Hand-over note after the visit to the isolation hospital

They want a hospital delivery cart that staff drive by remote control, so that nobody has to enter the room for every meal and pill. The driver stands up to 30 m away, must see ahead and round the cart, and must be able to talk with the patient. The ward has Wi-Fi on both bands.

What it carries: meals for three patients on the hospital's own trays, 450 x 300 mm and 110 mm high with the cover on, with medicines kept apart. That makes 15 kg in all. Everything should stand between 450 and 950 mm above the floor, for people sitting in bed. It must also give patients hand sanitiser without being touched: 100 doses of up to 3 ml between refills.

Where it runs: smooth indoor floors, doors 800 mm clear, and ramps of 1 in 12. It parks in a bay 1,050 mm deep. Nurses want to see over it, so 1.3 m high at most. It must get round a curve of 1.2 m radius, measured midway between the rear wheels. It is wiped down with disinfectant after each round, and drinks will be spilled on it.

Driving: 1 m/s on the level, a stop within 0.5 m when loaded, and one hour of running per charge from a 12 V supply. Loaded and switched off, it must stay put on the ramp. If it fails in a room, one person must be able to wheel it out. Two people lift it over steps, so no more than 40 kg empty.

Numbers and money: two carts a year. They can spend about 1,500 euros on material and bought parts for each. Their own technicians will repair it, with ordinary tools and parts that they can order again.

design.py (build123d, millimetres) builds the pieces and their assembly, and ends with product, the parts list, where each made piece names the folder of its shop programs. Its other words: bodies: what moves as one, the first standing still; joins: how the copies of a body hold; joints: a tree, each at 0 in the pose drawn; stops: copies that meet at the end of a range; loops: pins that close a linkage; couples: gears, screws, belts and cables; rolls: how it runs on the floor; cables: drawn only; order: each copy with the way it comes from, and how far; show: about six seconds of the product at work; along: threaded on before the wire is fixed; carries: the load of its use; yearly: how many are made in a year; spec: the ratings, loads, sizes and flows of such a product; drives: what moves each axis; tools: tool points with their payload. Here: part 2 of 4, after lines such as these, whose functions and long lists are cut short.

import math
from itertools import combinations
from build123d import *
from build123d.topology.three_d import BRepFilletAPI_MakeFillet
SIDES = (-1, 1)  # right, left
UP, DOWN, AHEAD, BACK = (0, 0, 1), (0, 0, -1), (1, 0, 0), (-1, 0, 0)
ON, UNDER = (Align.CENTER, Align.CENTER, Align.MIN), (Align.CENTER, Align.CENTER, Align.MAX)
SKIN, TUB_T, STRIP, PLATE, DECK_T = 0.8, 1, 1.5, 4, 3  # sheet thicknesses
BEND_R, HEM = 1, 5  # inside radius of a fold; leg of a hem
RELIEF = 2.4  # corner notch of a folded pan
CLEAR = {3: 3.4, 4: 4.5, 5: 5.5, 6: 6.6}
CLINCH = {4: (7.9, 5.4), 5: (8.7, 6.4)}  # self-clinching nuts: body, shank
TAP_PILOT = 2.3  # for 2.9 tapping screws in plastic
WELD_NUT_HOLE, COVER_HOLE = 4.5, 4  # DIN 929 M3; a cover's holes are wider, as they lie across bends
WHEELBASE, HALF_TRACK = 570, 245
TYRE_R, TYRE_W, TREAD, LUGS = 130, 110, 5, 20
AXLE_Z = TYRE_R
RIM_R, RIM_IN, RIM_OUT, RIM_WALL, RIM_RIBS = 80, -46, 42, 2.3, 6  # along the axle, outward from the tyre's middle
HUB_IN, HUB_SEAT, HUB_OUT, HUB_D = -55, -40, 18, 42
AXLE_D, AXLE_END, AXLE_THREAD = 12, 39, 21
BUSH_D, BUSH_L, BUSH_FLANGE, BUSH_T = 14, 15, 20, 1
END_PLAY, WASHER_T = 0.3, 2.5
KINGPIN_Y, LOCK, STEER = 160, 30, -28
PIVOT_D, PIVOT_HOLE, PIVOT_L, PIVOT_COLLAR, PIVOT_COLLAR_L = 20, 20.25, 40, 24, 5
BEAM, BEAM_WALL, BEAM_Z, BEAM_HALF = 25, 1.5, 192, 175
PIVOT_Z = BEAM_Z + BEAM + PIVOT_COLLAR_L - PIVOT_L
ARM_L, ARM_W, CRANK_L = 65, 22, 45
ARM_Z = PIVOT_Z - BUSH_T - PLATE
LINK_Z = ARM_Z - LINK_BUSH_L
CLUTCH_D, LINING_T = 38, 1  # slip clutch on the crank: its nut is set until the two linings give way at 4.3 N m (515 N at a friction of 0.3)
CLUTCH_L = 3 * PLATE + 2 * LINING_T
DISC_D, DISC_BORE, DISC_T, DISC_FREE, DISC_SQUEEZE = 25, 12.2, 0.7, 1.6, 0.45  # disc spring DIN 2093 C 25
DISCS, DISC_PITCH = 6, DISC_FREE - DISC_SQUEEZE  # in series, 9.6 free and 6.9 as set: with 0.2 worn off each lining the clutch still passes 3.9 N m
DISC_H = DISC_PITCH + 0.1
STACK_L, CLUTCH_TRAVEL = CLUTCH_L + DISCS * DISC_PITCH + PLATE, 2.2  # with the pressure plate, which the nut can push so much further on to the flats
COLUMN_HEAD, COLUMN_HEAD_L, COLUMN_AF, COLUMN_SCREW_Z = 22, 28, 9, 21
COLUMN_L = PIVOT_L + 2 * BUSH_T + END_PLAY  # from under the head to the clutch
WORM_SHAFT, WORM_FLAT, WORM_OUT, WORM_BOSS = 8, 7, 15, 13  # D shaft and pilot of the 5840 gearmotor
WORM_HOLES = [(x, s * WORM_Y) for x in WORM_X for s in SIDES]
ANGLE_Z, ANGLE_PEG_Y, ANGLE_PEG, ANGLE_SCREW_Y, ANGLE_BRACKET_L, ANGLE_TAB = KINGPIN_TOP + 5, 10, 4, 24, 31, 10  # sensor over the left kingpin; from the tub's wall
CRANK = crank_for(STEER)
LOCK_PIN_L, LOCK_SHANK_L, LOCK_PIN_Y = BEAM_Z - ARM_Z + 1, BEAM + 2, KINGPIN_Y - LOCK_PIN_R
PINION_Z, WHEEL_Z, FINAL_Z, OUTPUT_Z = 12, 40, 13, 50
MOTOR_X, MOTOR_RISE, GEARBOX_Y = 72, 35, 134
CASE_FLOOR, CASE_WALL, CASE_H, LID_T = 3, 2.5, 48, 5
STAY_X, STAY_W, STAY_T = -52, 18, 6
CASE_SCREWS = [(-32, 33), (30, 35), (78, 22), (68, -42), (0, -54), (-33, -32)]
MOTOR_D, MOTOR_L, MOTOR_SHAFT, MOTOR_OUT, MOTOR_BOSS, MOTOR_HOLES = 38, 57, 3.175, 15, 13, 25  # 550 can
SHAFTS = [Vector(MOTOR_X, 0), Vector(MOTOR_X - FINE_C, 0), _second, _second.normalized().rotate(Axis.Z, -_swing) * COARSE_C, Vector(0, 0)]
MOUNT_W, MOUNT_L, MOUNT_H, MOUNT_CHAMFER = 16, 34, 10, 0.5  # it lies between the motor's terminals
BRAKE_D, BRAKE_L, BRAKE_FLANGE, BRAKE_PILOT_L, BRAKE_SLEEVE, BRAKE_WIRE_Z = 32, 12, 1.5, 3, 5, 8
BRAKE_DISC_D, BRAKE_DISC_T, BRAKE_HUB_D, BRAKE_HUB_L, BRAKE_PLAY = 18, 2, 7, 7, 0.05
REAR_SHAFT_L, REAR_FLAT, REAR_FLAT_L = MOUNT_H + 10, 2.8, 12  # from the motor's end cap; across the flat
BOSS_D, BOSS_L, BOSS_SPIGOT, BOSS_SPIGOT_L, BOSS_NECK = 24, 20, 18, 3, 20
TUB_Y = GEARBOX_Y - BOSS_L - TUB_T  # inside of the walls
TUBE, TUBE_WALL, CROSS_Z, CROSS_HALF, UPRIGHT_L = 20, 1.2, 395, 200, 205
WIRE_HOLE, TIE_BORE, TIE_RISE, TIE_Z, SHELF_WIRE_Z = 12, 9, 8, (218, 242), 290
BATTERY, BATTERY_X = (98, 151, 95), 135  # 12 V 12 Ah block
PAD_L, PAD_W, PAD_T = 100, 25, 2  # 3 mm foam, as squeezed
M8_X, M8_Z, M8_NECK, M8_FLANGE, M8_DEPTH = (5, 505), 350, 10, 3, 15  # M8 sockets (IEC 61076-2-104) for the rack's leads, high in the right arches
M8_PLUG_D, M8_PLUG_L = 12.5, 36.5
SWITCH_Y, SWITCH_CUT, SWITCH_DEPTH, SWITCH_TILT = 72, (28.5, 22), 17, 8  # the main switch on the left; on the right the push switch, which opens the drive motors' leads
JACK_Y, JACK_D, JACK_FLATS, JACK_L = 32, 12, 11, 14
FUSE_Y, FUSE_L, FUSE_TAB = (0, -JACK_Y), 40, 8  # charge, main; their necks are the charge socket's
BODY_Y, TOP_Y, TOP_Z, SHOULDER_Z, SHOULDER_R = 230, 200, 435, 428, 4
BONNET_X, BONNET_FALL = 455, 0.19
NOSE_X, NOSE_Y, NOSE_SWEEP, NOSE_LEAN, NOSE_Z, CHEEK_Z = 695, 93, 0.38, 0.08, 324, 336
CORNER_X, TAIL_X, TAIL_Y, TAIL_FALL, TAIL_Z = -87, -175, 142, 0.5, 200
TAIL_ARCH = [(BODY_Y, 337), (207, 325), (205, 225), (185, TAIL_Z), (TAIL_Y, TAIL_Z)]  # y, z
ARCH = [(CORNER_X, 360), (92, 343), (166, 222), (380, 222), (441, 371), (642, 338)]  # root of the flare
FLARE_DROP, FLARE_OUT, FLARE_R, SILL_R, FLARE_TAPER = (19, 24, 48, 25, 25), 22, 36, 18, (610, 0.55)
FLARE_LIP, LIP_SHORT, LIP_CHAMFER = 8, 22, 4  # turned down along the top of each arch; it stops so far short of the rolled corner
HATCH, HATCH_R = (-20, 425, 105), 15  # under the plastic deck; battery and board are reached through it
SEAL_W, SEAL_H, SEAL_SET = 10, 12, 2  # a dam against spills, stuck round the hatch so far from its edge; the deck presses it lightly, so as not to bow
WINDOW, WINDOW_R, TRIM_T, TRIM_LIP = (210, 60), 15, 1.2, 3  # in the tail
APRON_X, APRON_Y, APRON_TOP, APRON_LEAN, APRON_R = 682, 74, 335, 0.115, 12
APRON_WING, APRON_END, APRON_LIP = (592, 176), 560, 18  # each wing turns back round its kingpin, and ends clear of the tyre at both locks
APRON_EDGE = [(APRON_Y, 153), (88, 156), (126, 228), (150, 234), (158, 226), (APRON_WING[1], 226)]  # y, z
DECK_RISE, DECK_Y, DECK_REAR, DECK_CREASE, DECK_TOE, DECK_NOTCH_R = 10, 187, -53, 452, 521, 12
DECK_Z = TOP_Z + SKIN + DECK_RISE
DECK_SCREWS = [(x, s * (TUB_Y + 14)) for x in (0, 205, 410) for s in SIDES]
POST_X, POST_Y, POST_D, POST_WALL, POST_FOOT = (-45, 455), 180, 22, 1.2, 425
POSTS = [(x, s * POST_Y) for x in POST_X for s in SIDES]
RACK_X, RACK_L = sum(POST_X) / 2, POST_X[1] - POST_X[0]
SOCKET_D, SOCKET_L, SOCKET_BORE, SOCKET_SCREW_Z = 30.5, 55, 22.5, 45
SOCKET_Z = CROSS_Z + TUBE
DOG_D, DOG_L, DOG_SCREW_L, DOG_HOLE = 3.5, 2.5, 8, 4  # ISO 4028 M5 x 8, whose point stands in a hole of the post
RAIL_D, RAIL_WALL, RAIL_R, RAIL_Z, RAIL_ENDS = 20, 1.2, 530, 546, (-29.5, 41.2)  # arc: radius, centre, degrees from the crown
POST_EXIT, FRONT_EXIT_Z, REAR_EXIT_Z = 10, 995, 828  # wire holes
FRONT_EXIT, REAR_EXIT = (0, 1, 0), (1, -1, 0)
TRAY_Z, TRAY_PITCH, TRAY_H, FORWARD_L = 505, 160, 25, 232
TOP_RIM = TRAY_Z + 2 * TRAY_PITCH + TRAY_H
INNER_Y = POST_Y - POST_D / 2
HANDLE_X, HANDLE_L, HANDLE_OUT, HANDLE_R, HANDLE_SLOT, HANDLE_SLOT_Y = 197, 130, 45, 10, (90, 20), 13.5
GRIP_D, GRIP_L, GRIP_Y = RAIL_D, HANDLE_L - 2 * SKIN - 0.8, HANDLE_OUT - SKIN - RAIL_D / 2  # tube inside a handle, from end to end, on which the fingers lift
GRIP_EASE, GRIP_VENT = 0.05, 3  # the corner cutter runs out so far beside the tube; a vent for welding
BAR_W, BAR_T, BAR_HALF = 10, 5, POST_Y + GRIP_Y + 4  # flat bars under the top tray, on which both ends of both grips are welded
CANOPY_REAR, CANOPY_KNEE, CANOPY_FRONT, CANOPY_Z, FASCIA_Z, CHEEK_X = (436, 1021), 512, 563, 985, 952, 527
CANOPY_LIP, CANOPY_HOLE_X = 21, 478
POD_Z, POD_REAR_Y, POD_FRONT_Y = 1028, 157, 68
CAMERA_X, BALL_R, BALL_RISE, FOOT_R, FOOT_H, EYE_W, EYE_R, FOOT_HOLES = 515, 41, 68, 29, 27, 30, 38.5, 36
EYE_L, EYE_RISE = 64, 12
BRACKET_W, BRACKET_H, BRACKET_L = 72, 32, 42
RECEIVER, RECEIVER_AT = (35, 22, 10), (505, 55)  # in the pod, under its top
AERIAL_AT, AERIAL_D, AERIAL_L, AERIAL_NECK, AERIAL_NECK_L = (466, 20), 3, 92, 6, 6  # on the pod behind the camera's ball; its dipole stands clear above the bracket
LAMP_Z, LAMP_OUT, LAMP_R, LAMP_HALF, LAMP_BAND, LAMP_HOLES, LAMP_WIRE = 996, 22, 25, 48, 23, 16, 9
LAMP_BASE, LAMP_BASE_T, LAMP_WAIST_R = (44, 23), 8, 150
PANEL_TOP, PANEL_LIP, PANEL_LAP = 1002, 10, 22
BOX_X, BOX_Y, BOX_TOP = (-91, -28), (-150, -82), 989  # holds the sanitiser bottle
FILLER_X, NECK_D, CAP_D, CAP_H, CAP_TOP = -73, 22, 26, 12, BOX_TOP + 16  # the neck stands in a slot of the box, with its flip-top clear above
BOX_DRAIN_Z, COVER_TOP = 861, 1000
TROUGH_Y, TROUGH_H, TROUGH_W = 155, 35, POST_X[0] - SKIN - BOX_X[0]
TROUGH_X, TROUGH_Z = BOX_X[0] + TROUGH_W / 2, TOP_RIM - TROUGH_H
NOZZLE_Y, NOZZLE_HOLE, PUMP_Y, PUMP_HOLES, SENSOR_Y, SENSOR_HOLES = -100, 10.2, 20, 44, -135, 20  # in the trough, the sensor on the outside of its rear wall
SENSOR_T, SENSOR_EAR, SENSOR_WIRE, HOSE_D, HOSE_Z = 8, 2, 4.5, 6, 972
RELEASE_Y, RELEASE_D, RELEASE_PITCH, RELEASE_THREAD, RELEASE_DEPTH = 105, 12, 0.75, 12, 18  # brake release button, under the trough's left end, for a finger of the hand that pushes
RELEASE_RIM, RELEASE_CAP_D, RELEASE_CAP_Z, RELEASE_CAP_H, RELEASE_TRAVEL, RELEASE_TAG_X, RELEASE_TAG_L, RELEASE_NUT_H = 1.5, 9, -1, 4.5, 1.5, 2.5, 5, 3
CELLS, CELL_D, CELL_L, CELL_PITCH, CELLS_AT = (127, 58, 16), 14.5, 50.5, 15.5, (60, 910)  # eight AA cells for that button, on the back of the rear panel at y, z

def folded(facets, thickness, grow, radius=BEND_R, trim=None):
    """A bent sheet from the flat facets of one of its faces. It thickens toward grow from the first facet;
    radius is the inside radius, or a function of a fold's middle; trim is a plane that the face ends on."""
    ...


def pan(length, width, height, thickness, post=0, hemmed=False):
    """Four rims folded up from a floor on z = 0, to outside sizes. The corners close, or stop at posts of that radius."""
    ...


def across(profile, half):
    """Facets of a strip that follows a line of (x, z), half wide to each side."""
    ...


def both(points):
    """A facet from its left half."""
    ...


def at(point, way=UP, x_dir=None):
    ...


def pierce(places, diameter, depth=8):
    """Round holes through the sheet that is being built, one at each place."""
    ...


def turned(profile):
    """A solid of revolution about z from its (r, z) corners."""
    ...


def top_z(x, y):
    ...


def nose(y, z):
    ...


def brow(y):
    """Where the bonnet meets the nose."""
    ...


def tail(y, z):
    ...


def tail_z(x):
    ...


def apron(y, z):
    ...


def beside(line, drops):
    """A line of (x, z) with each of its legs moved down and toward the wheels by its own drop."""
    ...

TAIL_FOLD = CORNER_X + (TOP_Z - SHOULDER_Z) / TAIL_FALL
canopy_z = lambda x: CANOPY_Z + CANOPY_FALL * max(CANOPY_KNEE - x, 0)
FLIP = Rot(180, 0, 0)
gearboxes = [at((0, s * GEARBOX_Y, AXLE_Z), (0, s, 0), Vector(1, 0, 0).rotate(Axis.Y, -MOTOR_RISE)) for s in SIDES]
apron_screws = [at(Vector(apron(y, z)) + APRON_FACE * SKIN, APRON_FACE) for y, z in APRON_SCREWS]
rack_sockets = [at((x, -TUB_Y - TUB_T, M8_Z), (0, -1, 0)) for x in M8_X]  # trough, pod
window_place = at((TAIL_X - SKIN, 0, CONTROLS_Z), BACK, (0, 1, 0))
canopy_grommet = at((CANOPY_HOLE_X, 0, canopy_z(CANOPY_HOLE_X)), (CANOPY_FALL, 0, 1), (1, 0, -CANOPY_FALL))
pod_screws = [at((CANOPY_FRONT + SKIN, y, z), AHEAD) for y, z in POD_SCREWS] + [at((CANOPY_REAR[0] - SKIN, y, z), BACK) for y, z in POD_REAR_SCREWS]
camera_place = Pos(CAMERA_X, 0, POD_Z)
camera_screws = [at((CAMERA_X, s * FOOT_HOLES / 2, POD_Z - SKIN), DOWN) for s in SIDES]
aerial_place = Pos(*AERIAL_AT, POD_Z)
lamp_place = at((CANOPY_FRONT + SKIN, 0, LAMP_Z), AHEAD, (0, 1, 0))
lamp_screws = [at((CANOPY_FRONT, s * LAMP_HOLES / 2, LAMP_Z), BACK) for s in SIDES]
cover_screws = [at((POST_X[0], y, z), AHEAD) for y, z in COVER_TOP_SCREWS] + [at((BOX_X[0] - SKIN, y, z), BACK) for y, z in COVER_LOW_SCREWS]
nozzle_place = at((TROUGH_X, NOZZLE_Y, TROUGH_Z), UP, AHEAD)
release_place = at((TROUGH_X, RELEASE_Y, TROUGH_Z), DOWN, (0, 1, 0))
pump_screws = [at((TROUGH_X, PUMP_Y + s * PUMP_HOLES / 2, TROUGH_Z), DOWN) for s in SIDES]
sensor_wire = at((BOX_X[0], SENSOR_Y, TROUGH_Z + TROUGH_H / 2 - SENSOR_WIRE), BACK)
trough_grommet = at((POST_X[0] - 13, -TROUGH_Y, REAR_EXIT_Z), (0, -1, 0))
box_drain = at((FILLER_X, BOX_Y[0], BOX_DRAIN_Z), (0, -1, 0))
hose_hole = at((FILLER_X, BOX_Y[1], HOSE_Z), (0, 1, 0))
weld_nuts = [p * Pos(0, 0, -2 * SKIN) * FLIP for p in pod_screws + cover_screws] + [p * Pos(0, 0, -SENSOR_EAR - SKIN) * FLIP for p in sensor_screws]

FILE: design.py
def side_panel(side):
    y, inner, corner = side * BODY_Y, side * TOP_Y, brow(side * BODY_Y)
    slit = SKIN  # parts the two shoulder folds and is welded shut
    rear_end, front_start = (BONNET_X - slit, SHOULDER_Z), (BONNET_X + slit, top_z(BONNET_X + slit, y))
    edge = beside(ARCH, 5 * [5])[:-1]  # runs on behind the flare
    with BuildSketch() as wall:
        Polygon((CORNER_X, SHOULDER_Z), *edge, (nose(y, CHEEK_Z)[0] - 30, CHEEK_Z), nose(y, CHEEK_Z)[::2], corner[::2], front_start,
                (front_start[0], SHOULDER_Z - 10), (rear_end[0], SHOULDER_Z - 10), rear_end, align=None)
        fillet([v for v in wall.vertices() if any(math.dist((v.X, v.Y), p) < 0.01 for p in (edge[1], edge[4]))], FLARE_R + 20)
    shoulders = [[(CORNER_X, y, SHOULDER_Z), (rear_end[0], y, SHOULDER_Z), (rear_end[0], inner, TOP_Z), (TAIL_FOLD, inner, TOP_Z)],
                 [(front_start[0], y, front_start[1]), corner, brow(inner), (front_start[0], inner, top_z(front_start[0], inner))]]
    with BuildPart() as panel:
        add(folded([Plane.XZ.offset(-y) * wall.face(), *shoulders], SKIN, (0, side, 0), SHOULDER_R))
    return panel.part


def make_right_side_panel():
    return side_panel(-1)


def make_left_side_panel():
    return side_panel(1)


def flare(side):
    """One strip round both wheel arches and along the sill, with a lip over each wheel."""
    y = side * (BODY_Y + SKIN)
    roots = [Vector(x, y, z) for x, z in ARCH]
    tips = [Vector(x, y + side * FLARE_OUT, z) for x, z in beside(ARCH, FLARE_DROP)]
    starts = [root + (root - tip) * 0.3 for root, tip in zip(roots, tips)]
    knee = roots[-2] + (roots[-1] - roots[-2]) * ((FLARE_TAPER[0] - roots[-2].X) / (roots[-1].X - roots[-2].X)) + (tips[-1] - roots[-1]) * FLARE_TAPER[1]
    facets, folds = [[starts[k], starts[k + 1], tips[k + 1], tips[k]] for k in (1, 2, 3)], []
    for k, corner, end, rest in ((1, tips[1], tips[0], [starts[0]]), (4, tips[4], knee, [roots[5] + (tips[5] - roots[5]) * 0.08, starts[5]])):
        along = (end - corner).normalized()
        rise, drop = [(way - along * way.dot(along)).normalized() for way in (starts[k] - corner, Vector(DOWN))]
        start, slit = corner + along * LIP_SHORT, corner + along * (LIP_SHORT - RELIEF)
        chamfers = [[tip + drop * (FLARE_LIP - LIP_CHAMFER), tip + drop * FLARE_LIP + way * LIP_CHAMFER] for tip, way in ((start, along), (end, -along))]
        facets += [[starts[k], corner, slit, slit + rise * RELIEF, start + rise * RELIEF, start, end, *rest], [start, end, *chamfers[1], *chamfers[0][::-1]]]
        folds.append((start + end) / 2)
    radius = lambda middle: BEND_R if any((middle - fold).length < 1 for fold in folds) else FLARE_R if middle.Z > 280 else SILL_R
    with BuildPart() as strip:
        add(folded(facets, SKIN, (0, side, 0), radius, Plane((0, y, 0), z_dir=(0, side, 0))))
    return strip.part


def make_right_flare():
    return flare(-1)


def make_left_flare():
    return flare(1)


def make_nose_panel():
    cheeks = [[brow(s * NOSE_Y), brow(s * TOP_Y), brow(s * BODY_Y), nose(s * BODY_Y, CHEEK_Z), nose(s * NOSE_Y, NOSE_Z)] for s in SIDES]
    with BuildPart() as panel:
        add(folded([both([brow(NOSE_Y), nose(NOSE_Y, NOSE_Z)]), *cheeks], SKIN, AHEAD))
    return panel.part


def make_tail_panel():
    top = tail_z(TAIL_X)
    corners = [[tail(s * TAIL_Y, top), tail(s * BODY_Y, SHOULDER_Z), *[tail(s * y, z) for y, z in TAIL_ARCH]] for s in SIDES]
    with BuildPart() as panel:
        add(folded([both([tail(TAIL_Y, top), tail(TAIL_Y, TAIL_Z)]), *corners], SKIN, BACK))
        with BuildSketch(Plane(window_place)):
            RectangleRounded(*WINDOW, WINDOW_R)
        extrude(amount=4, both=True, mode=Mode.SUBTRACT)
    return panel.part


def make_apron():
    facets = [both([apron(APRON_Y, APRON_TOP), apron(*APRON_EDGE[0])])]
    for s in SIDES:
        high, low = Vector(apron(s * APRON_WING[1], APRON_TOP)), Vector(apron(s * APRON_WING[1], APRON_EDGE[-1][1]))
        edge, top = [Vector(apron(s * y, z)) for y, z in APRON_EDGE], Vector(apron(s * APRON_Y, APRON_TOP))
        rise, behind = (edge[2] - edge[1]).normalized(), (edge[0] - top).cross(high - top).normalized() * -s
        start, end, notch = edge[1] + rise * RELIEF, edge[2] - rise * RELIEF, rise.cross(behind) * s * RELIEF
        facets.append([top, edge[0], edge[1] + notch, start + notch, start, end, end + notch, edge[2] + notch, *edge[3:], high])
        facets.append([start, end, end + behind * APRON_LIP, start + behind * APRON_LIP])
        facets.append([high, low, *[Vector(APRON_END, p.Y, p.Z) for p in (low, high)]])
    with BuildPart() as panel:
        add(folded(facets, SKIN, AHEAD, lambda middle: APRON_R if middle.Z > APRON_EDGE[2][1] else BEND_R))
        pierce(apron_screws, CLEAR[4])
    return panel.part


def make_deck():
    clear = SOCKET_D / 2 + 1
    rear, front, neck, foot = POST_X[0] + clear, POST_X[1] - clear, POST_Y - clear, TOP_Z + SKIN
    fall = (DECK_Z - top_z(DECK_TOE, 0) - SKIN - 0.3) / (DECK_TOE - DECK_CREASE)
    slope = lambda x, y: (x, y, DECK_Z - fall * (x - DECK_CREASE))
    flat = both([(x, y, DECK_Z) for x, y in ((DECK_REAR, neck), (rear, neck), (rear, DECK_Y), (front, DECK_Y), (front, neck), (DECK_CREASE, neck))])
    toe = both([slope(DECK_CREASE, neck), slope(POST_X[1] + clear, neck), slope(POST_X[1] + clear, TOP_Y), slope(DECK_TOE, TOP_Y)])
    skirts = [[(rear, s * DECK_Y, DECK_Z), (front, s * DECK_Y, DECK_Z), (front, s * DECK_Y, foot), (rear, s * DECK_Y, foot)] for s in SIDES]
    faces = [Face(Wire.make_polygon(points)) for points in (flat, toe)]
    notches = [[v for v in face.vertices() if abs(abs(v.Y) - neck) < 0.01 and any(abs(abs(v.X - x) - clear) < 0.01 for x in POST_X)] for face in faces]
    with BuildPart() as deck:
        add(folded([*[face.fillet_2d(DECK_NOTCH_R, corners) for face, corners in zip(faces, notches)], *skirts, *across([(DECK_REAR, DECK_Z), (DECK_REAR, foot)], neck)], DECK_T, UP, DECK_T))
        pierce([(x, y, DECK_Z) for x, y in DECK_SCREWS], CLEAR[5])
    return deck.part


# Rack

def make_rail():
    """About the centre of its arc."""
    with BuildPart() as rail:
        with BuildSketch(Plane.YZ.rotated((0, RAIL_ENDS[0], 0))):
            with Locations((0, RAIL_R)):
                Circle(RAIL_D / 2)
                Circle(RAIL_D / 2 - RAIL_WALL, mode=Mode.SUBTRACT)
        revolve(axis=Axis.Y, revolution_arc=RAIL_ENDS[1] - RAIL_ENDS[0])
    return rail.part


POST_TILT = math.degrees(math.asin(RACK_L / 2 / RAIL_R))
POST_L = RAIL_Z + RAIL_R * math.cos(math.radians(POST_TILT)) - POST_FOOT  # to the rail's centre line
POST_MITRE, SADDLE_D = 1, RAIL_D + 0.5  # its top is sawn this far under that line, then notched for the rail


def post(exit_z=None, exit_way=None):
    """The rail falls toward +x over it."""
    saddle = Pos(0, 0, POST_L) * Rot(0, POST_TILT, 0)
    with BuildPart() as tube:
        with BuildSketch():
            Circle(POST_D / 2)
            Circle(POST_D / 2 - POST_WALL, mode=Mode.SUBTRACT)
        extrude(amount=POST_L + POST_D)
        split(bisect_by=Plane(Pos(0, 0, -POST_MITRE) * saddle), keep=Keep.BOTTOM)
        with Locations(saddle):
            Cylinder(SADDLE_D / 2, 3 * POST_D, rotation=(0, 90, 0), mode=Mode.SUBTRACT)
        with Locations(at((0, 0, SOCKET_Z + SOCKET_SCREW_Z - POST_FOOT), AHEAD)):
            Cylinder(DOG_HOLE / 2, POST_D, align=ON, mode=Mode.SUBTRACT)
        if exit_z:
            with Locations(at((0, 0, exit_z - POST_FOOT), exit_way)):
                Cylinder(POST_EXIT / 2, POST_D, align=ON, mode=Mode.SUBTRACT)
    return tube.part


def make_post():
    return post()


def make_camera_post():
    return post(FRONT_EXIT_Z, FRONT_EXIT)


def make_pump_post():
    return post(REAR_EXIT_Z, REAR_EXIT)


def make_tray():
    with BuildPart() as tray:
        add(pan(RACK_L, 2 * POST_Y, TRAY_H, SKIN, POST_D / 2 + 0.1, hemmed=True))
        pierce([(x - RACK_X, y) for x, y in POSTS], POST_D + 0.1)
    return tray.part


def make_forward_tray():
    return pan(FORWARD_L, 2 * INNER_Y, TRAY_H, SKIN, hemmed=True)


def make_tray_handle():
    """y runs out from the tray's rim, z = 0 on top: a band with round corners, and a top that is folded in from it."""
    half, out, low = HANDLE_L / 2, HANDLE_OUT, -TRAY_H
    fold, inner = half - HANDLE_R - SKIN - RELIEF, half - SKIN - 0.1
    left = [(fold, 0), (fold, -RELIEF), (fold + 1.2, -RELIEF), (fold + 1.2, 0), (half, 0), (half, low)]
    band = [(x, out, z) for x, z in left] + [(-x, out, z) for x, z in left[::-1]]
    ends = [[(s * half, out, 0), (s * half, out, low), (s * half, 0, low), (s * half, 0, 0)] for s in SIDES]
    with BuildSketch() as top:
        Rectangle(2 * inner, out - SKIN - 0.1, align=(Align.CENTER, Align.MIN))
        fillet(top.vertices().group_by(Axis.Y)[-1], HANDLE_R - 0.1)
        split(bisect_by=Plane.XZ.offset(RELIEF - out))
        Rectangle(2 * fold, out, align=(Align.CENTER, Align.MIN))
    with BuildPart() as handle:
        add(folded([band, *ends, top.face()], SKIN, (0, -1, 0), lambda middle: HANDLE_R if middle.Z < -1 else BEND_R))
        with BuildSketch(), Locations((0, HANDLE_SLOT_Y)):
            SlotOverall(*HANDLE_SLOT)
        extrude(amount=-SKIN, mode=Mode.SUBTRACT)
    return handle.part


def make_handle_grip():
    """Along x. Its ends are rounded toward +y to the handle's corners, which close them."""
    with BuildPart() as grip:
        with BuildSketch(Plane.YZ):
            Circle(GRIP_D / 2)
            Circle(GRIP_D / 2 - RAIL_WALL, mode=Mode.SUBTRACT)
        extrude(amount=GRIP_L / 2, both=True)
        with BuildSketch() as plan:
            with Locations((0, GRIP_D / 2 + GRIP_EASE)):
                Rectangle(GRIP_L, 2 * GRIP_D, align=(Align.CENTER, Align.MAX))
            fillet(plan.vertices().group_by(Axis.Y)[-1], HANDLE_R)
        extrude(amount=GRIP_D, both=True, mode=Mode.INTERSECT)
        Cylinder(GRIP_VENT / 2, GRIP_D, align=UNDER, mode=Mode.SUBTRACT)
    return grip.part


def make_handle_bar():
    with BuildPart() as bar:
        Box(BAR_W, 2 * BAR_HALF, BAR_T)
    return bar.part


def make_canopy():
    wide, narrow, (x, z) = POST_Y + 1, POST_Y - RAIL_D / 2, CANOPY_REAR
    flat = both([(CANOPY_KNEE, narrow, CANOPY_Z), (CHEEK_X, narrow, CANOPY_Z), (CHEEK_X, wide, CANOPY_Z), (CANOPY_FRONT, wide, CANOPY_Z)])
    roof = across([(x, z - CANOPY_LIP), (x, z), (CANOPY_KNEE, CANOPY_Z)], narrow)
    with BuildPart() as canopy:
        add(folded([flat, *roof, *across([(CANOPY_FRONT, CANOPY_Z), (CANOPY_FRONT, FASCIA_Z)], wide)], SKIN, DOWN))
        pierce(pod_screws, WELD_NUT_HOLE)
        pierce([canopy_grommet], WIRE_HOLE)
        pierce([(px, py, canopy_z(px)) for px, py in POSTS[2:]], POST_D + 0.1, 20)
    return canopy.part


def make_canopy_cheek():
    """Closes the corner between the canopy and a rail; drawn about the centre of the rail's arc."""
    with BuildPart() as cheek:
        with BuildSketch() as outline:
            with Locations((CHEEK_X - RACK_X, FASCIA_Z - RAIL_Z)):
                Rectangle(CANOPY_FRONT - SKIN - CHEEK_X, CANOPY_Z - SKIN - FASCIA_Z, align=Align.MIN)
            chamfer(outline.vertices().sort_by(Axis((0, 0, 0), (1, 1, 0)))[-1], 0.8)
            Circle(RAIL_R + RAIL_D / 2, mode=Mode.SUBTRACT)
        extrude(amount=SKIN)
    return cheek.part


def make_pod():
    rear, front = CANOPY_REAR[0] - SKIN, CANOPY_FRONT + SKIN
    start, end = Vector(rear + 5, POD_REAR_Y - 2, POD_Z), Vector(front - RELIEF, POD_FRONT_Y + 1.6, POD_Z)
    inward = (end - start).normalized().cross(Vector(UP)) * RELIEF
    lip_y, face_y = POD_REAR_Y - 40, POD_FRONT_Y - 2  # the rear lip stops short of the cheeks, to clear the punch
    top = both([(rear, lip_y, POD_Z), (rear + RELIEF, lip_y, POD_Z), tuple(start + inward), tuple(start), tuple(end), tuple(end + inward), (front - RELIEF, face_y, POD_Z), (front, face_y, POD_Z)])
    knee = start + (end - start) * ((CANOPY_KNEE - start.X) / (end.X - start.X))
    cheeks = [[(p.X, s * p.Y, POD_Z) for p in (start, end)] + [(p.X, s * p.Y, canopy_z(p.X - 0.5)) for p in (end, knee, start)] for s in SIDES]
    face = both([(front, face_y, POD_Z), (front, face_y, POD_Z - RELIEF), (front, POD_FRONT_Y, POD_Z - RELIEF), (front, POD_FRONT_Y, FASCIA_Z)])
    with BuildPart() as pod:
        add(folded([top, face, *cheeks, *across([(rear, POD_Z), (rear, CANOPY_REAR[1] - CANOPY_LIP)], lip_y)], SKIN, DOWN))
        pierce(pod_screws, COVER_HOLE)
        pierce(camera_screws + lamp_screws, CLEAR[3])
        pierce([camera_place, lamp_place * Pos(0, LAMP_WIRE)], 6)  # for the wires
        pierce([aerial_place], AERIAL_NECK + 0.4)
    return pod.part


def make_camera_bracket():
    half = BRACKET_W / 2
    gussets = [[(0, s * half, 0), (0, s * half, BRACKET_H), (-6, s * half, BRACKET_H), (-BRACKET_L, s * half, 3), (-BRACKET_L, s * half, 0)] for s in SIDES]
    with BuildPart() as bracket:
        add(folded([*across([(0, 0), (0, BRACKET_H)], half), *gussets], SKIN, BACK))
    return bracket.part


box_place = at((BOX_X[1], sum(BOX_Y) / 2, (TOP_RIM + BOX_TOP) / 2), BACK, UP)
trough_place = Pos(TROUGH_X, 0, TROUGH_Z)


def make_rear_panel():
    """It laps the top tray's rim, and the bottle box stands through it."""
    x = POST_X[0]
    with BuildPart() as panel:
        add(folded(across([(x, TOP_RIM - PANEL_LAP), (x, PANEL_TOP), (x - PANEL_LIP, PANEL_TOP)], INNER_Y), SKIN, BACK))
        pierce(cover_screws[:2], COVER_HOLE)
        with BuildSketch(Plane(box_place)):
            Rectangle(BOX_TOP - TOP_RIM + 0.4, BOX_Y[1] - BOX_Y[0] + 0.4)
        extrude(amount=BOX_X[1] - BOX_X[0], mode=Mode.SUBTRACT)
    return panel.part


def make_bottle_box():
    with BuildPart() as box:
        add(pan(BOX_TOP - TOP_RIM, BOX_Y[1] - BOX_Y[0], BOX_X[1] - BOX_X[0], SKIN))
        pierce([box_place.inverse() * place for place in (hose_hole, box_drain)], WIRE_HOLE)
        with BuildSketch(Plane(box_place.inverse() * Pos(FILLER_X, sum(BOX_Y) / 2, BOX_TOP))):
            SlotCenterPoint((-NECK_D, 0), (0, 0), NECK_D + 2)  # open to the rear, for the bottle's neck
        extrude(amount=-SKIN, mode=Mode.SUBTRACT)
    return box.part


def make_trough():
    """Carries pump, nozzle and hand sensor behind the top tray."""
    holes = {NOZZLE_HOLE: [nozzle_place], CLEAR[3]: pump_screws, WELD_NUT_HOLE: weld_nuts[6:], WIRE_HOLE: [trough_grommet], 5: [sensor_wire], RELEASE_D + 0.4: [release_place]}
    with BuildPart() as trough:
        add(pan(TROUGH_W, 2 * TROUGH_Y, TROUGH_H, SKIN))
        for diameter, places in holes.items():
            pierce([trough_place.inverse() * place for place in places], diameter)
    return trough.part


def make_pump_cover():
    back, front, left, right = BOX_X[0] - SKIN, POST_X[0] - SKIN, TROUGH_Y + SKIN, BOX_Y[1] + 1
    top_end, step, low = left - RELIEF, SENSOR_Y + 18, TOP_RIM - 20
    high, relief = COVER_TOP, COVER_TOP - RELIEF
    wall = [(right, high), (right, BOX_TOP), (BOX_Y[0], BOX_TOP), (BOX_Y[0], TOP_RIM + 1), (step, TOP_RIM + 1), (step, low), (left, low), (left, relief), (top_end, relief), (top_end, high)]
    top = [(back, right, high), (back, top_end, high), (front, top_end, high), (front, right, high)]
    tab = [(front, right, high), (front, top_end, high), (front, top_end, high - 19), (front, right, high - 19)]
    end = [(back, left, low), (back, left, relief), (front, left, relief), (front, left, low)]
    with BuildPart() as cover:
        add(folded([[(back, y, z) for y, z in wall], top, tab, end], SKIN, AHEAD))
        pierce(cover_screws[:2], WELD_NUT_HOLE)
        pierce(cover_screws[2:], COVER_HOLE)
    return cover.part

# Bought units: their outsides, to the mounting sizes that they are sold with

def tyre_ring(radius, half):
    with BuildPart() as ring:
        with BuildSketch(Plane.XZ) as section:
            right = [(RIM_R, RIM_OUT - 3), (RIM_R + 5, RIM_OUT - 3), (RIM_R + 11, half), (radius - 6, half), (radius, 12)]
            Polygon(*right, (radius, -12), (radius - 6, -half), (RIM_R + 11, -half), (RIM_R, RIM_IN), align=None)
            fillet([v for v in section.vertices() if abs(v.X - radius + 6) < 0.01], radius - RIM_R - 27)
            fillet([v for v in section.vertices() if abs(v.X - RIM_R - 11) < 0.01], 6)
        revolve(axis=Axis.Z)
    return ring.part


def make_tyre():
    # A smooth centre band between two staggered rows of knobs on each shoulder
    blocks = [[(-17, 11), (9, 11), (17, 21), (10, 31), (-16, 31), (-9, 21)], [(-14, 35), (4, 35), (8, 41), (14, 41), (14, 58), (-14, 58)]]
    envelope, knobs = tyre_ring(TYRE_R, TYRE_W / 2), []
    for s in SIDES:
        for row, block in enumerate(blocks):
            blank = Solid.extrude(Face(Wire.make_polygon([(TYRE_R - 22, s * u, s * z) for u, z in block])), (30, 0, 0))
            knobs += [envelope & blank.rotate(Axis.Z, 360 / LUGS * (k + row / 2 + s / 8)) for k in range(LUGS)]
    with BuildPart() as tyre:
        add(tyre_ring(TYRE_R - TREAD, TYRE_W / 2 - 2))
        add(turned([(TYRE_R - 10, -8), (TYRE_R - 1, -8), (TYRE_R, -7), (TYRE_R, 7), (TYRE_R - 1, 8), (TYRE_R - 10, 8)]))
        add(knobs)
    return tyre.part


def make_drive_motor():
    with BuildPart() as motor:
        add(turned([(MOTOR_SHAFT / 2 + 0.02, 4.5), (MOTOR_BOSS / 2, 4.5), (MOTOR_BOSS / 2, 0), (17, 0), (18, -1), (18, -16), (MOTOR_D / 2, -16), (MOTOR_D / 2, -42), (18, -42),
                    (18, -MOTOR_L), (MOTOR_BOSS / 2, -MOTOR_L), (MOTOR_BOSS / 2, -MOTOR_L - 3), (MOTOR_SHAFT / 2 + 0.02, -MOTOR_L - 3)]))
        with GridLocations(0, MOTOR_HOLES, 1, 2):
            Cylinder(1.5, 4, align=UNDER, mode=Mode.SUBTRACT)
        with Locations((0, 0, -MOTOR_L)), GridLocations(0, MOTOR_HOLES, 1, 2):
            Cylinder(1.5, 4, align=ON, mode=Mode.SUBTRACT)  # for the brake
        with Locations(*[(s * 12, 0, -MOTOR_L) for s in SIDES]):
            Box(0.5, 4.8, 7, align=UNDER)  # terminals
        with Locations(*[(s * 18, 0, z) for s in SIDES for z in (-10, -48)]):
            Box(4, 12, 6, mode=Mode.SUBTRACT)  # cooling windows
    return motor.part


def make_drive_motor_shaft():
    """Its rear end has a flat for the brake's hub; in a sleeve, it takes the force when the pinion is pressed on."""
    r, end = MOTOR_SHAFT / 2, -MOTOR_L - REAR_SHAFT_L
    with BuildPart() as shaft:
        add(turned([(0, end), (r - 0.3, end), (r, end + 0.3), (r, MOTOR_OUT - 0.3), (r - 0.3, MOTOR_OUT), (0, MOTOR_OUT)]))
        with Locations((REAR_FLAT, 0, end)):
            Box(MOTOR_SHAFT, MOTOR_SHAFT, REAR_FLAT_L, align=ON, mode=Mode.SUBTRACT)
    return shaft.part


def make_parking_brake():
    """z = 0 on its flange; two sleeves take the screws' force. Drawn without current: the springs in the magnet press the armature on the disc, and the disc on the flange."""
    r, bore, pilot, armature = BRAKE_D / 2, BRAKE_HUB_D / 2 + 0.5, MOTOR_BOSS / 2, BRAKE_FLANGE + BRAKE_DISC_T
    with BuildPart() as brake:
        add(turned([(bore, -BRAKE_PILOT_L), (pilot - 0.5, -BRAKE_PILOT_L), (pilot, 0.5 - BRAKE_PILOT_L), (pilot, 0), (r, 0), (r, BRAKE_FLANGE), (bore, BRAKE_FLANGE)]))
        with GridLocations(0, MOTOR_HOLES, 1, 2):
            Cylinder(BRAKE_SLEEVE / 2, armature, align=ON)
        add(ring(2 * bore, BRAKE_D, BRAKE_L - armature, armature))
        with GridLocations(0, MOTOR_HOLES, 1, 2):
            Hole(CLEAR[3] / 2)
    return brake.part


def make_brake_disc():
    """Captive in the brake; its D bore slides on the motor's flat."""
    with BuildPart() as disc:
        Cylinder(BRAKE_DISC_D / 2, BRAKE_DISC_T, align=ON)
        Cylinder(BRAKE_HUB_D / 2, BRAKE_HUB_L, align=ON)
        with BuildSketch():
            Circle((MOTOR_SHAFT + BRAKE_PLAY) / 2)
            split(bisect_by=Plane.YZ.offset(REAR_FLAT - (MOTOR_SHAFT - BRAKE_PLAY) / 2), keep=Keep.BOTTOM)
        extrude(amount=BRAKE_HUB_L, mode=Mode.SUBTRACT)
        Cone(MOTOR_SHAFT / 2 + 0.5, MOTOR_SHAFT / 2 - 0.5, 1, align=ON, mode=Mode.SUBTRACT)
    return disc.part


def make_steering_motor():
    with BuildPart() as motor:
        with BuildSketch():
            with Locations((-11, 0)):
                RectangleRounded(58, 40, 3)
        extrude(amount=-33)
        Cylinder(WORM_BOSS / 2, 1, align=ON)
        with Locations(at((-40, 0, -16.5), BACK)):
            Cylinder(15.75, 52, align=ON)
        with Locations(*[(-96, s * 10.4, -16.5) for s in SIDES]):
            Box(8, 0.5, 2.8)  # tags
        Hole(WORM_SHAFT / 2 + 0.05)
        with Locations(*WORM_HOLES):
            Cylinder(2, 6, align=UNDER, mode=Mode.SUBTRACT)
    return motor.part


def make_steering_motor_shaft():
    with BuildPart() as shaft:
        with Locations((0, 0, WORM_OUT)):
            Cylinder(WORM_SHAFT / 2 - 0.01, WORM_OUT + 33, align=UNDER)
        chamfer(shaft.edges().filter_by(GeomType.CIRCLE), 0.4)
        with Locations((WORM_FLAT, 0, WORM_OUT)):
            Box(WORM_SHAFT, WORM_SHAFT, 12, align=UNDER, mode=Mode.SUBTRACT)
    return shaft.part


def make_disc_spring():
    return turned([(DISC_D / 2, 0), (DISC_D / 2, DISC_T), (DISC_BORE / 2, DISC_H), (DISC_BORE / 2, DISC_H - DISC_T)])


def make_angle_sensor():
    """y runs out from the tub's wall; a peg and a screw set its chip over the kingpin."""
    reach = KINGPIN_Y - TUB_Y - TUB_T
    with BuildPart() as sensor:
        with BuildSketch():
            SlotCenterPoint((0, (ANGLE_PEG_Y + reach) / 2), (0, reach), 14)
        extrude(amount=SENSOR_EAR)
        with BuildSketch():
            SlotCenterPoint((0, reach - 4), (0, reach), 14)
        extrude(amount=8)
        with Locations((0, ANGLE_PEG_Y)):
            Cylinder(ANGLE_PEG / 2 - 0.05, 3, align=UNDER)
        with Locations((0, ANGLE_SCREW_Y)):
            Hole(CLEAR[3] / 2)
    return sensor.part


def make_sensor_magnet():
    """A cap on the kingpin's end, which is z = 0."""
    return turned([(0, 0), (AXLE_D / 2 + 0.03, 0), (AXLE_D / 2 + 0.03, -2.5), (7.5, -2.5), (7.5, 3), (7, 3.5), (0, 3.5)])


def make_receiver():
    with BuildPart() as receiver:
        Box(*RECEIVER, align=ON)
        fillet(receiver.edges().filter_by(Axis.Z), 2)
    return receiver.part


def make_aerial():
    r, neck = AERIAL_D / 2, AERIAL_NECK / 2
    return turned([(0, -AERIAL_NECK_L), (neck, -AERIAL_NECK_L), (neck, 0), (5, 0), (5, 4), (r, 12), (r, AERIAL_L - 1), (r - 1, AERIAL_L), (0, AERIAL_L)])


def make_m8_socket():
    neck = M8_NECK / 2
    return turned([(0, -M8_DEPTH), (3, -M8_DEPTH), (3, -12), (neck, -12), (neck, 0), (6.5, 0), (6.5, M8_FLANGE), (4, M8_FLANGE), (4, -4), (0, -4)])


def make_m8_plug():
    r = M8_PLUG_D / 2
    return turned([(0, -6.5), (4, -6.5), (4, 0), (r, 0), (r, 8), (r - 1, 8), (r - 1, 10), (r, 10), (r, M8_PLUG_L - 6), (r - 2, M8_PLUG_L), (0, M8_PLUG_L)])


def make_hatch_seal():
    """At its free height."""
    length, width = HATCH[1] - HATCH[0], 2 * HATCH[2]
    with BuildPart() as seal:
        with BuildSketch():
            for grown, mode in ((SEAL_SET + SEAL_W, Mode.ADD), (SEAL_SET, Mode.SUBTRACT)):
                RectangleRounded(length + 2 * grown, width + 2 * grown, HATCH_R + grown, mode=mode)
        extrude(amount=SEAL_H)
        fillet(seal.edges().group_by(Axis.Z)[-1], 4)
    return seal.part


def make_window_trim():
    with BuildPart() as trim:
        for grown, start, height, mode in ((TRIM_LIP, 0, TRIM_T, Mode.ADD), (0, -SKIN, SKIN, Mode.ADD), (TRIM_LIP, -SKIN, -TRIM_T, Mode.ADD), (-TRIM_T, -4, 8, Mode.SUBTRACT)):
            with BuildSketch(Plane.XY.offset(start)):
                RectangleRounded(WINDOW[0] + 2 * grown, WINDOW[1] + 2 * grown, WINDOW_R + grown)
            extrude(amount=height, mode=mode)
    return trim.part


BATTERY_TABS = [(-s * 33, 14 - BATTERY[1] / 2) for s in SIDES]  # minus, plus


def make_battery():
    with BuildPart() as battery:
        Box(*BATTERY, align=ON)
        fillet(battery.edges().filter_by(Axis.Z), 3)
        chamfer(battery.faces().sort_by(Axis.Z)[0].edges(), 1)
        with Locations(*[(x, y, BATTERY[2]) for x, y in BATTERY_TABS]):
            Box(6.3, 0.8, 9, align=ON)
    return battery.part


def make_foam_pad():
    with BuildPart() as pad:
        Box(PAD_L, PAD_W, PAD_T, align=ON)
    return pad.part


def make_fuse():
    with BuildPart() as holder:
        Cylinder(JACK_D / 2, FUSE_L, align=UNDER)
        Box(JACK_D, JACK_FLATS, 2 * FUSE_L, mode=Mode.INTERSECT)
        add(turned([(0, 0), (8, 0), (8, 3), (6.5, 3), (6.5, 13), (5.5, 14), (0, 14)]))  # rim, and the cap that draws the fuse out
        with Locations(*[(s * 3, 0, -FUSE_L) for s in SIDES]):
            Box(0.8, 6.3, FUSE_TAB, align=UNDER)
    return holder.part


def plug(width, length, height):
    # A keyed socket that is soldered to the board, and the plug that pulls out of it, as one piece
    with BuildPart() as pair:
        Box(width, length, height, align=ON)
        chamfer(pair.edges().filter_by(Axis.Z).group_by(Axis.Y)[0], width / 4)
    return pair.part


def make_stop_button():
    with BuildPart() as body:
        add(turned([(0, -28), (8, -28), (8, 0), (10, 0), (10, 4), (9, 5), (6.7, 5), (6.7, 0), (0, 0)]))
        with Locations(*[(s * 4.4, 0, -28) for s in SIDES]):
            Box(2.8, 0.5, 6, align=UNDER)  # tags
    return body.part


def make_stop_head():
    with BuildPart() as head:
        with Locations((0, 0, 13)):
            Cylinder(15, 14, align=ON)
        fillet(head.edges().group_by(Axis.Z)[-1], 6)
        with Locations((0, 0, 4)):
            Cylinder(6.6, 10, align=ON)
    return head.part


def make_release_button():
    r, well, floor = RELEASE_D / 2, RELEASE_CAP_D / 2 + 0.1, RELEASE_CAP_Z - RELEASE_TRAVEL - 0.1
    with BuildPart() as body:
        add(turned([(0, -RELEASE_DEPTH), (r - 1, -RELEASE_DEPTH), (r - 1, -RELEASE_THREAD), (r, -RELEASE_THREAD), (r, 0), (r + 1, 0), (r + 1, RELEASE_RIM - 0.8), (r + 0.2, RELEASE_RIM),
                    (well, RELEASE_RIM), (well, floor), (0, floor)]))
        with Locations(*[(s * RELEASE_TAG_X, 0, -RELEASE_DEPTH) for s in SIDES]):
            Box(0.5, 2.2, RELEASE_TAG_L, align=UNDER)  # tags
        with Locations(at((0, 0, 2 - RELEASE_DEPTH - RELEASE_TAG_L), AHEAD)):
            Cylinder(0.6, RELEASE_D, mode=Mode.SUBTRACT)
    return body.part


def make_cell_holder():
    """With its cells, which lie along y; z = 0 on its taped back."""
    length, width, height = CELLS
    with BuildPart() as holder:
        Box(length, width, 0.6 * height, align=ON)
        with Locations((0, 0, height - CELL_D / 2)), GridLocations(CELL_PITCH, 0, 8, 1):
            Cylinder(CELL_D / 2, CELL_L, rotation=(90, 0, 0))
    return holder.part


def make_release_cap():
    with BuildPart() as cap:
        with Locations((0, 0, RELEASE_CAP_Z)):
            Cylinder(RELEASE_CAP_D / 2, RELEASE_CAP_H, align=ON)
        fillet(cap.edges().group_by(Axis.Z)[-1], 0.25)
    return cap.part


SWITCH_TABS, JACK_TAGS = [(x, s * 5.5) for x in (0, 10) for s in SIDES], (-4, 0, 4)  # in, in, out, out; sleeve, pin, break contact


def make_main_switch():
    long, wide = SWITCH_CUT
    with BuildPart() as switch:
        Box(31, 25, 2.2, align=ON)
        Box(long - 0.3, wide - 0.3, SWITCH_DEPTH, align=UNDER)
        with BuildSketch(Plane.XZ):
            for s in SIDES:
                Polygon((s * 13, -TUB_T), (s * (long / 2 + 0.5), -TUB_T), (s * 14, -11), (s * 13, -11), align=None)  # catches
        extrude(amount=5, both=True)
        with Locations((0, 0, -5.6)):
            Box(long - 2.3, wide - 1.7, 10, align=ON, mode=Mode.SUBTRACT)  # well for the rocker
        with Locations((0, 0, 1.1)):
            Cylinder(0.65, wide - 0.8, rotation=(90, 0, 0), mode=Mode.SUBTRACT)
        with Locations(*[(x, y, -SWITCH_DEPTH) for x, y in SWITCH_TABS]):
            Box(0.8, 6.3, 9, align=UNDER)
    return switch.part


def make_switch_rocker():
    r = SWITCH_CUT[0] / 2 - 1.3
    with BuildPart() as rocker:
        with BuildSketch(Plane.XZ):
            Circle(r)
            Polygon((0, 1.4), (-r, 3.2), (-r, -2), (r, -2), (r, 3.2), align=None, mode=Mode.INTERSECT)
        extrude(amount=SWITCH_CUT[1] / 2 - 1, both=True)
        Cylinder(0.6, SWITCH_CUT[1] - 0.9, rotation=(90, 0, 0))
    return rocker.part


def make_charge_socket():
    with BuildPart() as socket:
        Cylinder(JACK_D / 2, JACK_L, align=UNDER)
        Box(JACK_D, JACK_FLATS, 2 * JACK_L, mode=Mode.INTERSECT)
        Cylinder(6.9, 2, align=ON)
        add(ring(2, 6.3, 10, -8), mode=Mode.SUBTRACT)
        with Locations(*[(0, y, -JACK_L) for y in JACK_TAGS]):
            Box(2.2, 0.4, 4.5, align=UNDER)
    return socket.part


def make_camera_foot():
    with BuildPart() as foot:
        add(turned([(0, 0), (FOOT_R - 4, 0), (FOOT_R - 4, 5), (FOOT_R - 1, 5), (FOOT_R, 6), (FOOT_R, FOOT_H - 1), (FOOT_R - 1, FOOT_H), (10, FOOT_H), (10, FOOT_H - 6), (14, FOOT_H - 6),
                    (14, FOOT_H - 10), (0, FOOT_H - 10)]))
        with GridLocations(0, FOOT_HOLES, 1, 2):
            Cylinder(1.5, 7, align=ON, mode=Mode.SUBTRACT)
    return foot.part


def make_camera_ball():
    """z = 0 on the tilt axis; the eye looks out of an upright slot."""
    neck = FOOT_H - BALL_RISE
    with BuildPart() as bevel:
        for x, grown in ((22, -6), (BALL_R + 2, 16)):
            with BuildSketch(Plane.YZ.rotated((0, -EYE_RISE, 0)).offset(x)):
                SlotOverall(EYE_L + 6 + grown / 2, EYE_W + grown, rotation=90)
        loft()
    with BuildPart() as ball:
        Sphere(BALL_R, rotation=(0, 0, 180))
        add(bevel.part, mode=Mode.SUBTRACT)
        add(turned([(0, neck - 10), (13.8, neck - 10), (13.8, neck - 6.1), (9.9, neck - 6.1), (9.9, neck + 0.3), (FOOT_R - 2, neck + 0.3), (FOOT_R - 3, neck + 10), (0, neck + 10)]))
        Sphere(EYE_R + 0.3, mode=Mode.SUBTRACT)
        with BuildSketch(Plane.YZ.rotated((0, -EYE_RISE, 0))):
            SlotOverall(EYE_L, EYE_W, rotation=90)
        extrude(amount=BALL_R + 1, mode=Mode.SUBTRACT)
        Cylinder(3.05, 2 * EYE_R + 3, rotation=(90, 0, 0), mode=Mode.SUBTRACT)
    return ball.part


def make_camera_eye():
    with BuildPart() as eye:
        Sphere(EYE_R, rotation=(0, 0, 180))
        Cylinder(3, 2 * EYE_R + 2.6, rotation=(90, 0, 0))
        with Locations(at((EYE_R - 2.5, 0, 0), AHEAD)):
            Cylinder(6, 5, align=ON, mode=Mode.SUBTRACT)  # lens
        with Locations(*[Rot(0, turn, 0) * at((EYE_R - 1, 0, 0), AHEAD) for turn in (-24, 24)]):
            Cylinder(1.5, 2, align=ON, mode=Mode.SUBTRACT)  # light sensor, microphone
    return eye.part


def lamp_shell(grown):
    with BuildPart() as shell:
        with BuildSketch(Plane.XY.offset(LAMP_OUT)):
            Ellipse(LAMP_HALF + grown, LAMP_R + grown)
            split(bisect_by=Plane.XZ)
        revolve(axis=Axis((0, 0, LAMP_OUT), (1, 0, 0)))
        split(bisect_by=Plane.XY.offset(LAMP_BASE_T))
    return shell.part


def make_lamp_body():
    """An oval base, and the waisted band that stands on it between the lenses."""
    with BuildPart() as body:
        add(lamp_shell(0.6))
        with GridLocations(LAMP_BAND + 2 * LAMP_WAIST_R, 0, 2, 1):
            Cylinder(LAMP_WAIST_R, 4 * LAMP_R, mode=Mode.SUBTRACT)
        with BuildSketch():
            Ellipse(*LAMP_BASE)
        extrude(amount=LAMP_BASE_T)
        with GridLocations(LAMP_HOLES, 0, 2, 1):
            Cylinder(1.5, 7, align=ON, mode=Mode.SUBTRACT)
    return body.part


def make_lamp_lens():
    with BuildPart() as lens:
        add(lamp_shell(0))
        with Locations((LAMP_BAND / 2 + LAMP_WAIST_R, 0)):
            Cylinder(LAMP_WAIST_R, 4 * LAMP_R, mode=Mode.INTERSECT)
    return lens.part


def make_bottle():
    top = CAP_TOP - TOP_RIM - SKIN
    with BuildPart() as bottle:
        Box(60, 58, 112, align=ON)
        fillet(bottle.edges(), 6)
        with Locations((FILLER_X - sum(BOX_X) / 2, 0)):
            with Locations((0, 0, top)):
                Cylinder(NECK_D / 2, top / 2, align=UNDER)
                Cylinder(CAP_D / 2, CAP_H, align=UNDER)
            with Locations((-CAP_D / 2, 0, top)):
                Box(6, 10, 2, align=UNDER)  # thumb tab of the flip-top
            with Locations(at((0, 0, HOSE_Z - TOP_RIM - SKIN), (0, 1, 0))):
                Cylinder(2.2, 24, align=ON)  # barb of the dip tube
    return bottle.part


def make_pump():
    with BuildPart() as pump:
        Box(16, PUMP_HOLES + 12, 9, align=ON)
        with Locations((0, 0, 20)):
            Cylinder(13.5, 60, rotation=(90, 0, 0))
        with Locations(*[(0, -35, z) for z in (13, 27)]):
            Cylinder(2.2, 10, rotation=(90, 0, 0))  # outlet and inlet barbs
        with Locations(*[(s * 8, 32, 20) for s in SIDES]):
            Box(0.5, 4, 2.8)  # tags
        with GridLocations(0, PUMP_HOLES, 1, 2):
            Cylinder(TAP_PILOT / 2, 10, align=ON, mode=Mode.SUBTRACT)
    return pump.part


def make_nozzle():
    with BuildPart() as nozzle:
        with BuildSketch():
            SlotCenterPoint((0, 6), (0, 44), 26)
        extrude(amount=-9)
        with Locations((0, -36, -9)):
            Cone(1.5, 3.5, 8, align=UNDER)
        Cylinder(5, 8, align=ON)
        Cylinder(4.4, 19, align=ON)
        with Locations(at((0, 0, 13 + SKIN), (0, 1, 0))):
            Cylinder(HOSE_D / 2, 5, align=ON, mode=Mode.SUBTRACT)  # push-in inlet
    return nozzle.part


def make_hand_sensor():
    """It looks along z, through the two lenses in its end; its back is screwed to the trough."""
    with BuildPart() as sensor:
        Box(SENSOR_T, 30, TROUGH_H - 1, align=UNDER)
        fillet(sensor.edges().filter_by(Axis.X), 2)
        with GridLocations(0, 12, 1, 2):
            Cone(2.8, 2, 1, align=ON)
        with Locations(*[at((SENSOR_T / 2, s * SENSOR_HOLES / 2, -TROUGH_H / 2), AHEAD) for s in SIDES]):
            CounterBoreHole(CLEAR[3] / 2, 3, SENSOR_T - SENSOR_EAR)
    return sensor.part


def make_rail_plug():
    with BuildPart() as cap:
        Cylinder(RAIL_D / 2 - 0.2, 4, align=ON)
        fillet(cap.edges().group_by(Axis.Z)[-1], 3.5)
        Cylinder(RAIL_D / 2 - RAIL_WALL + 0.02, 4.5, align=UNDER)  # ribs
        Cylinder(RAIL_D / 2 - RAIL_WALL - 1.2, 11, align=UNDER)
    return cap.part


def square_plug(size, wall, depth):
    with BuildPart() as cap:
        with BuildSketch():
            RectangleRounded(size, size, 2 * wall)
        extrude(amount=3)
        chamfer(cap.edges().group_by(Axis.Z)[-1], 1)
        with BuildSketch():
            RectangleRounded(size - 2 * wall + 0.04, size - 2 * wall + 0.04, wall)  # ribs
        extrude(amount=-depth)
    return cap.part


def make_grommet(panel):
    return turned([(4, 2), (8, 2), (8, 0), (WIRE_HOLE / 2, 0), (WIRE_HOLE / 2, -panel), (WIRE_HOLE / 2 + 0.7, -panel), (5, -panel - 3), (4, -panel - 3)])


def make_post_grommet():
    """As it lies in the round wall of a post: z along the post, x through the hole."""
    bore = POST_D - 2 * POST_WALL
    layers = [(POST_EXIT + 1.4, bore - 4, bore), (POST_EXIT, bore, POST_D), (POST_EXIT + 4, POST_D, POST_D + 4)]  # lip, neck, flange
    blanks = [ring(inside, outside, 20, -10) & Solid.make_cylinder(d / 2, POST_D, Plane.YZ) for d, inside, outside in layers]
    with BuildPart() as grommet:
        add(blanks)
        Cylinder(3.5, 2 * POST_D, rotation=(0, 90, 0), mode=Mode.SUBTRACT)
    return grommet.part


def make_cable_tie():
    """On its self-adhesive mount; the wires run along x."""
    with BuildPart() as tie:
        Box(19, 19, 3, align=ON)
        with BuildSketch(Plane.YZ), Locations((0, TIE_RISE)):
            Circle(TIE_BORE / 2 + 1.2)
            Circle(TIE_BORE / 2, mode=Mode.SUBTRACT)
        extrude(amount=1.8, both=True)
    return tie.part


def make_bush():
    r, bore, end = BUSH_D / 2, AXLE_D / 2 + 0.03, BUSH_T - BUSH_L
    return turned([(bore, end), (r - 0.4, end), (r, end + 0.8), (r, 0), (BUSH_FLANGE / 2, 0), (BUSH_FLANGE / 2, BUSH_T), (bore + 0.3, BUSH_T), (bore, BUSH_T - 0.3)])


def ring(bore, outside, height, start=0):
    return turned([(bore / 2, start), (outside / 2, start), (outside / 2, start + height), (bore / 2, start + height)])


def screw(d, length, head, height, key=0):
    """A domed head with a hexagon socket of that key, or else a cross recess."""
    with BuildPart() as piece:
        Cylinder(head / 2, height, align=ON)
        fillet(piece.edges().group_by(Axis.Z)[-1], min(0.75 * height, head / 4))
        Cylinder(d / 2, length, align=UNDER)
        with BuildSketch(Plane.XY.offset(height)):
            if key:
                RegularPolygon(key / 2, 6, major_radius=False)
            else:
                Rectangle(0.5 * head, 0.7)
                Rectangle(0.7, 0.5 * head)
        extrude(amount=-0.6 * height, mode=Mode.SUBTRACT)
    return piece.part


def set_screw(d, length, dog=False):
    point = [(d / 2, DOG_L - length), (DOG_D / 2, DOG_L - length), (DOG_D / 2, -length)] if dog else [(d / 2, 0.6 - length), (d / 2 - 0.6, -length)]
    with BuildPart() as piece:
        add(turned([(0, 0), (d / 2, 0), *point, (0, -length)]))
        with BuildSketch():
            RegularPolygon(d / 4, 6, major_radius=False)
        extrude(amount=-2, mode=Mode.SUBTRACT)
    return piece.part


def hexagon(flats, height, bore=0, collar=0, stud=(0, 0)):
    """A nut, a locking nut with its collar, a bolt or a standoff."""
    with BuildPart() as piece:
        with BuildSketch():
            RegularPolygon(flats / 2, 6, major_radius=False)
        extrude(amount=height)
        if collar:
            Cylinder(0.46 * flats, collar, align=ON)
        if bore:
            with Locations((0, 0, 2 if stud[0] else 0)):
                Cylinder(bore / 2, 2 * height, align=ON, mode=Mode.SUBTRACT)
        if stud[0]:
            Cylinder(stud[0] / 2, stud[1], align=UNDER)
    return piece.part


def make_weld_nut():
    with BuildPart() as nut:
        add(hexagon(7.5, 3, 3))
        add(ring(3, WELD_NUT_HOLE - 0.04, 0.55, -0.55))  # pilot
    return nut.part


def clinch_nut(d):
    body, shank = CLINCH[d]
    return turned([(d / 2, -0.9), (shank / 2, -0.9), (shank / 2, 0), (body / 2, 0), (body / 2, 2), (d / 2, 2)])


# Places of the running gear

def meshing(stage):
    """Turns of the pinion on shaft number stage and of the wheel that it drives, tooth in gap."""
    way = SHAFTS[stage + 1] - SHAFTS[stage]
    toward = math.degrees(math.atan2(way.Y, way.X))
    return Rot(0, 0, toward), Rot(0, 0, toward + 180 + 180 / (OUTPUT_Z if stage == 3 else WHEEL_Z))


on_shaft = lambda box, shaft, z: box * Pos(SHAFTS[shaft].X, SHAFTS[shaft].Y, z)
knuckles = [Pos(WHEELBASE, s * KINGPIN_Y, 0) * Rot(0, 0, STEER) for s in SIDES]
column = Pos(WHEELBASE, 0, 0) * Rot(0, 0, CRANK)
COLUMN_TUBE_TOP = BEAM_Z - PIVOT_COLLAR_L + PIVOT_L  # this tube's collar lies under the beam
column_head = column * Pos(0, 0, COLUMN_TUBE_TOP + BUSH_T)
in_clutch = lambda depth: column_head * Pos(0, 0, -COLUMN_L - depth)
clutch_plates, linings = [in_clutch(d) for d in (PLATE, CLUTCH_L, STACK_L)], [in_clutch(k * (PLATE + LINING_T)) for k in (1, 2)]
crank_place, clutch_washer = in_clutch(2 * PLATE + LINING_T), in_clutch(STACK_L) * FLIP
disc_springs = [in_clutch(CLUTCH_L + DISCS * (DISC_PITCH - DISC_H) / 2 + (k + k % 2) * DISC_H) * (FLIP, Pos())[k % 2] for k in range(DISCS)]  # the outer two lie with their rims on the plates
steering_arms = [k * Pos(0, 0, ARM_Z) * turn for k, turn in zip(knuckles, (Pos(), Pos(0, 0, PLATE) * FLIP))]
lock_pins = [Pos(WHEELBASE, s * LOCK_PIN_Y, BEAM_Z) for s in SIDES]
spindles = [k * at((0, s * (HALF_TRACK - KINGPIN_Y), AXLE_Z), (0, s, 0)) for k, s in zip(knuckles, SIDES)]
wheels = [box * Pos(0, 0, HALF_TRACK - GEARBOX_Y) * meshing(3)[1] for box in gearboxes] + spindles
levers = [k * Pos(-ARM_L, 0, ARM_Z) for k in knuckles] + [crank_place * Pos(-CRANK_L, 0, 0)]
link_place = Pos(levers[0].position.X, levers[0].position.Y + KINGPIN_Y, LINK_Z)
pivots = [Pos(WHEELBASE, s * KINGPIN_Y, PIVOT_Z) for s in SIDES] + [Pos(WHEELBASE, 0, COLUMN_TUBE_TOP) * FLIP]
bushes = [p * q for p in pivots for q in (FLIP, Pos(0, 0, PIVOT_L))] + [w * q for w in wheels for q in (Pos(0, 0, HUB_SEAT) * FLIP, Pos(0, 0, HUB_OUT))]
axle_washers = [w * Pos(0, 0, HUB_OUT + BUSH_T + END_PLAY) for w in wheels] + [k * Pos(0, 0, PIVOT_Z + PIVOT_L + BUSH_T + END_PLAY) for k in knuckles]
bosses = [at((0, s * (TUB_Y + TUB_T), AXLE_Z), (0, s, 0), DOWN) for s in SIDES]
axle_screws = [b * at((AXLE_D / 2 + 6, 0, BOSS_L / 2), AHEAD) for b in bosses]
column_screw = column_head * at((WORM_SHAFT / 2 + 8, 0, COLUMN_SCREW_Z), AHEAD)
uprights = [at((x, s * (TUB_Y + TUB_T + TUBE / 2), z), (0, 1, 0), AHEAD) for x, z in ((POST_X[0] - TUBE, SOCKET_Z - UPRIGHT_L / 2), (WHEELBASE - (BEAM + TUBE) / 2, BEAM_Z + UPRIGHT_L / 2)) for s in SIDES]
beam_place, cross_tubes = Pos(WHEELBASE, 0, BEAM_Z + BEAM / 2), [Pos(x, 0, CROSS_Z + TUBE / 2) for x in POST_X]
ends = lambda places, half: [p * at((0, s * half, 0), (0, s, 0), AHEAD) for p in places for s in SIDES]
beam_plugs, tube_plugs = ends([beam_place], BEAM_HALF), ends(cross_tubes, CROSS_HALF) + ends(uprights, UPRIGHT_L / 2)
outward = lambda x: Rot(0, 0, 180 if x < RACK_X else 0)
sockets = [Pos(x, y, SOCKET_Z) * outward(x) for x, y in POSTS]  # their screws face the cart's ends
socket_screws = [p * at((POST_D / 2 + DOG_SCREW_L - DOG_L, 0, SOCKET_SCREW_Z), AHEAD) for p in sockets]
rack_plugs = [p * Pos(0, 0, M8_FLANGE) for p in rack_sockets]
handles = [at((HANDLE_X, s * POST_Y, TOP_RIM), UP, (s, 0, 0)) for s in SIDES]
grips = [p * Pos(0, GRIP_Y, GRIP_D / 2 - TRAY_H) for p in handles]
posts = [Pos(x, y, POST_FOOT) * outward(x) for x, y in POSTS]
rails = [Pos(RACK_X, s * POST_Y, RAIL_Z) for s in SIDES]
rail_plugs = [r * Rot(0, a, 0) * at((0, 0, RAIL_R), (math.copysign(1, a), 0, 0)) for r in rails for a in RAIL_ENDS]
motor_screws = [on_shaft(box, 0, CASE_FLOOR) * Pos(0, s * MOTOR_HOLES / 2) for box in gearboxes for s in SIDES]
brake_mounts = [on_shaft(box, 0, -MOTOR_L) * FLIP for box in gearboxes]
brakes = [p * Pos(0, 0, MOUNT_H) for p in brake_mounts]
lid_screws = [box * Pos(x, y, CASE_H + LID_T) for box in gearboxes for x, y in CASE_SCREWS]
stays = [box * Pos(STAY_X, 0, 0) for box in gearboxes]
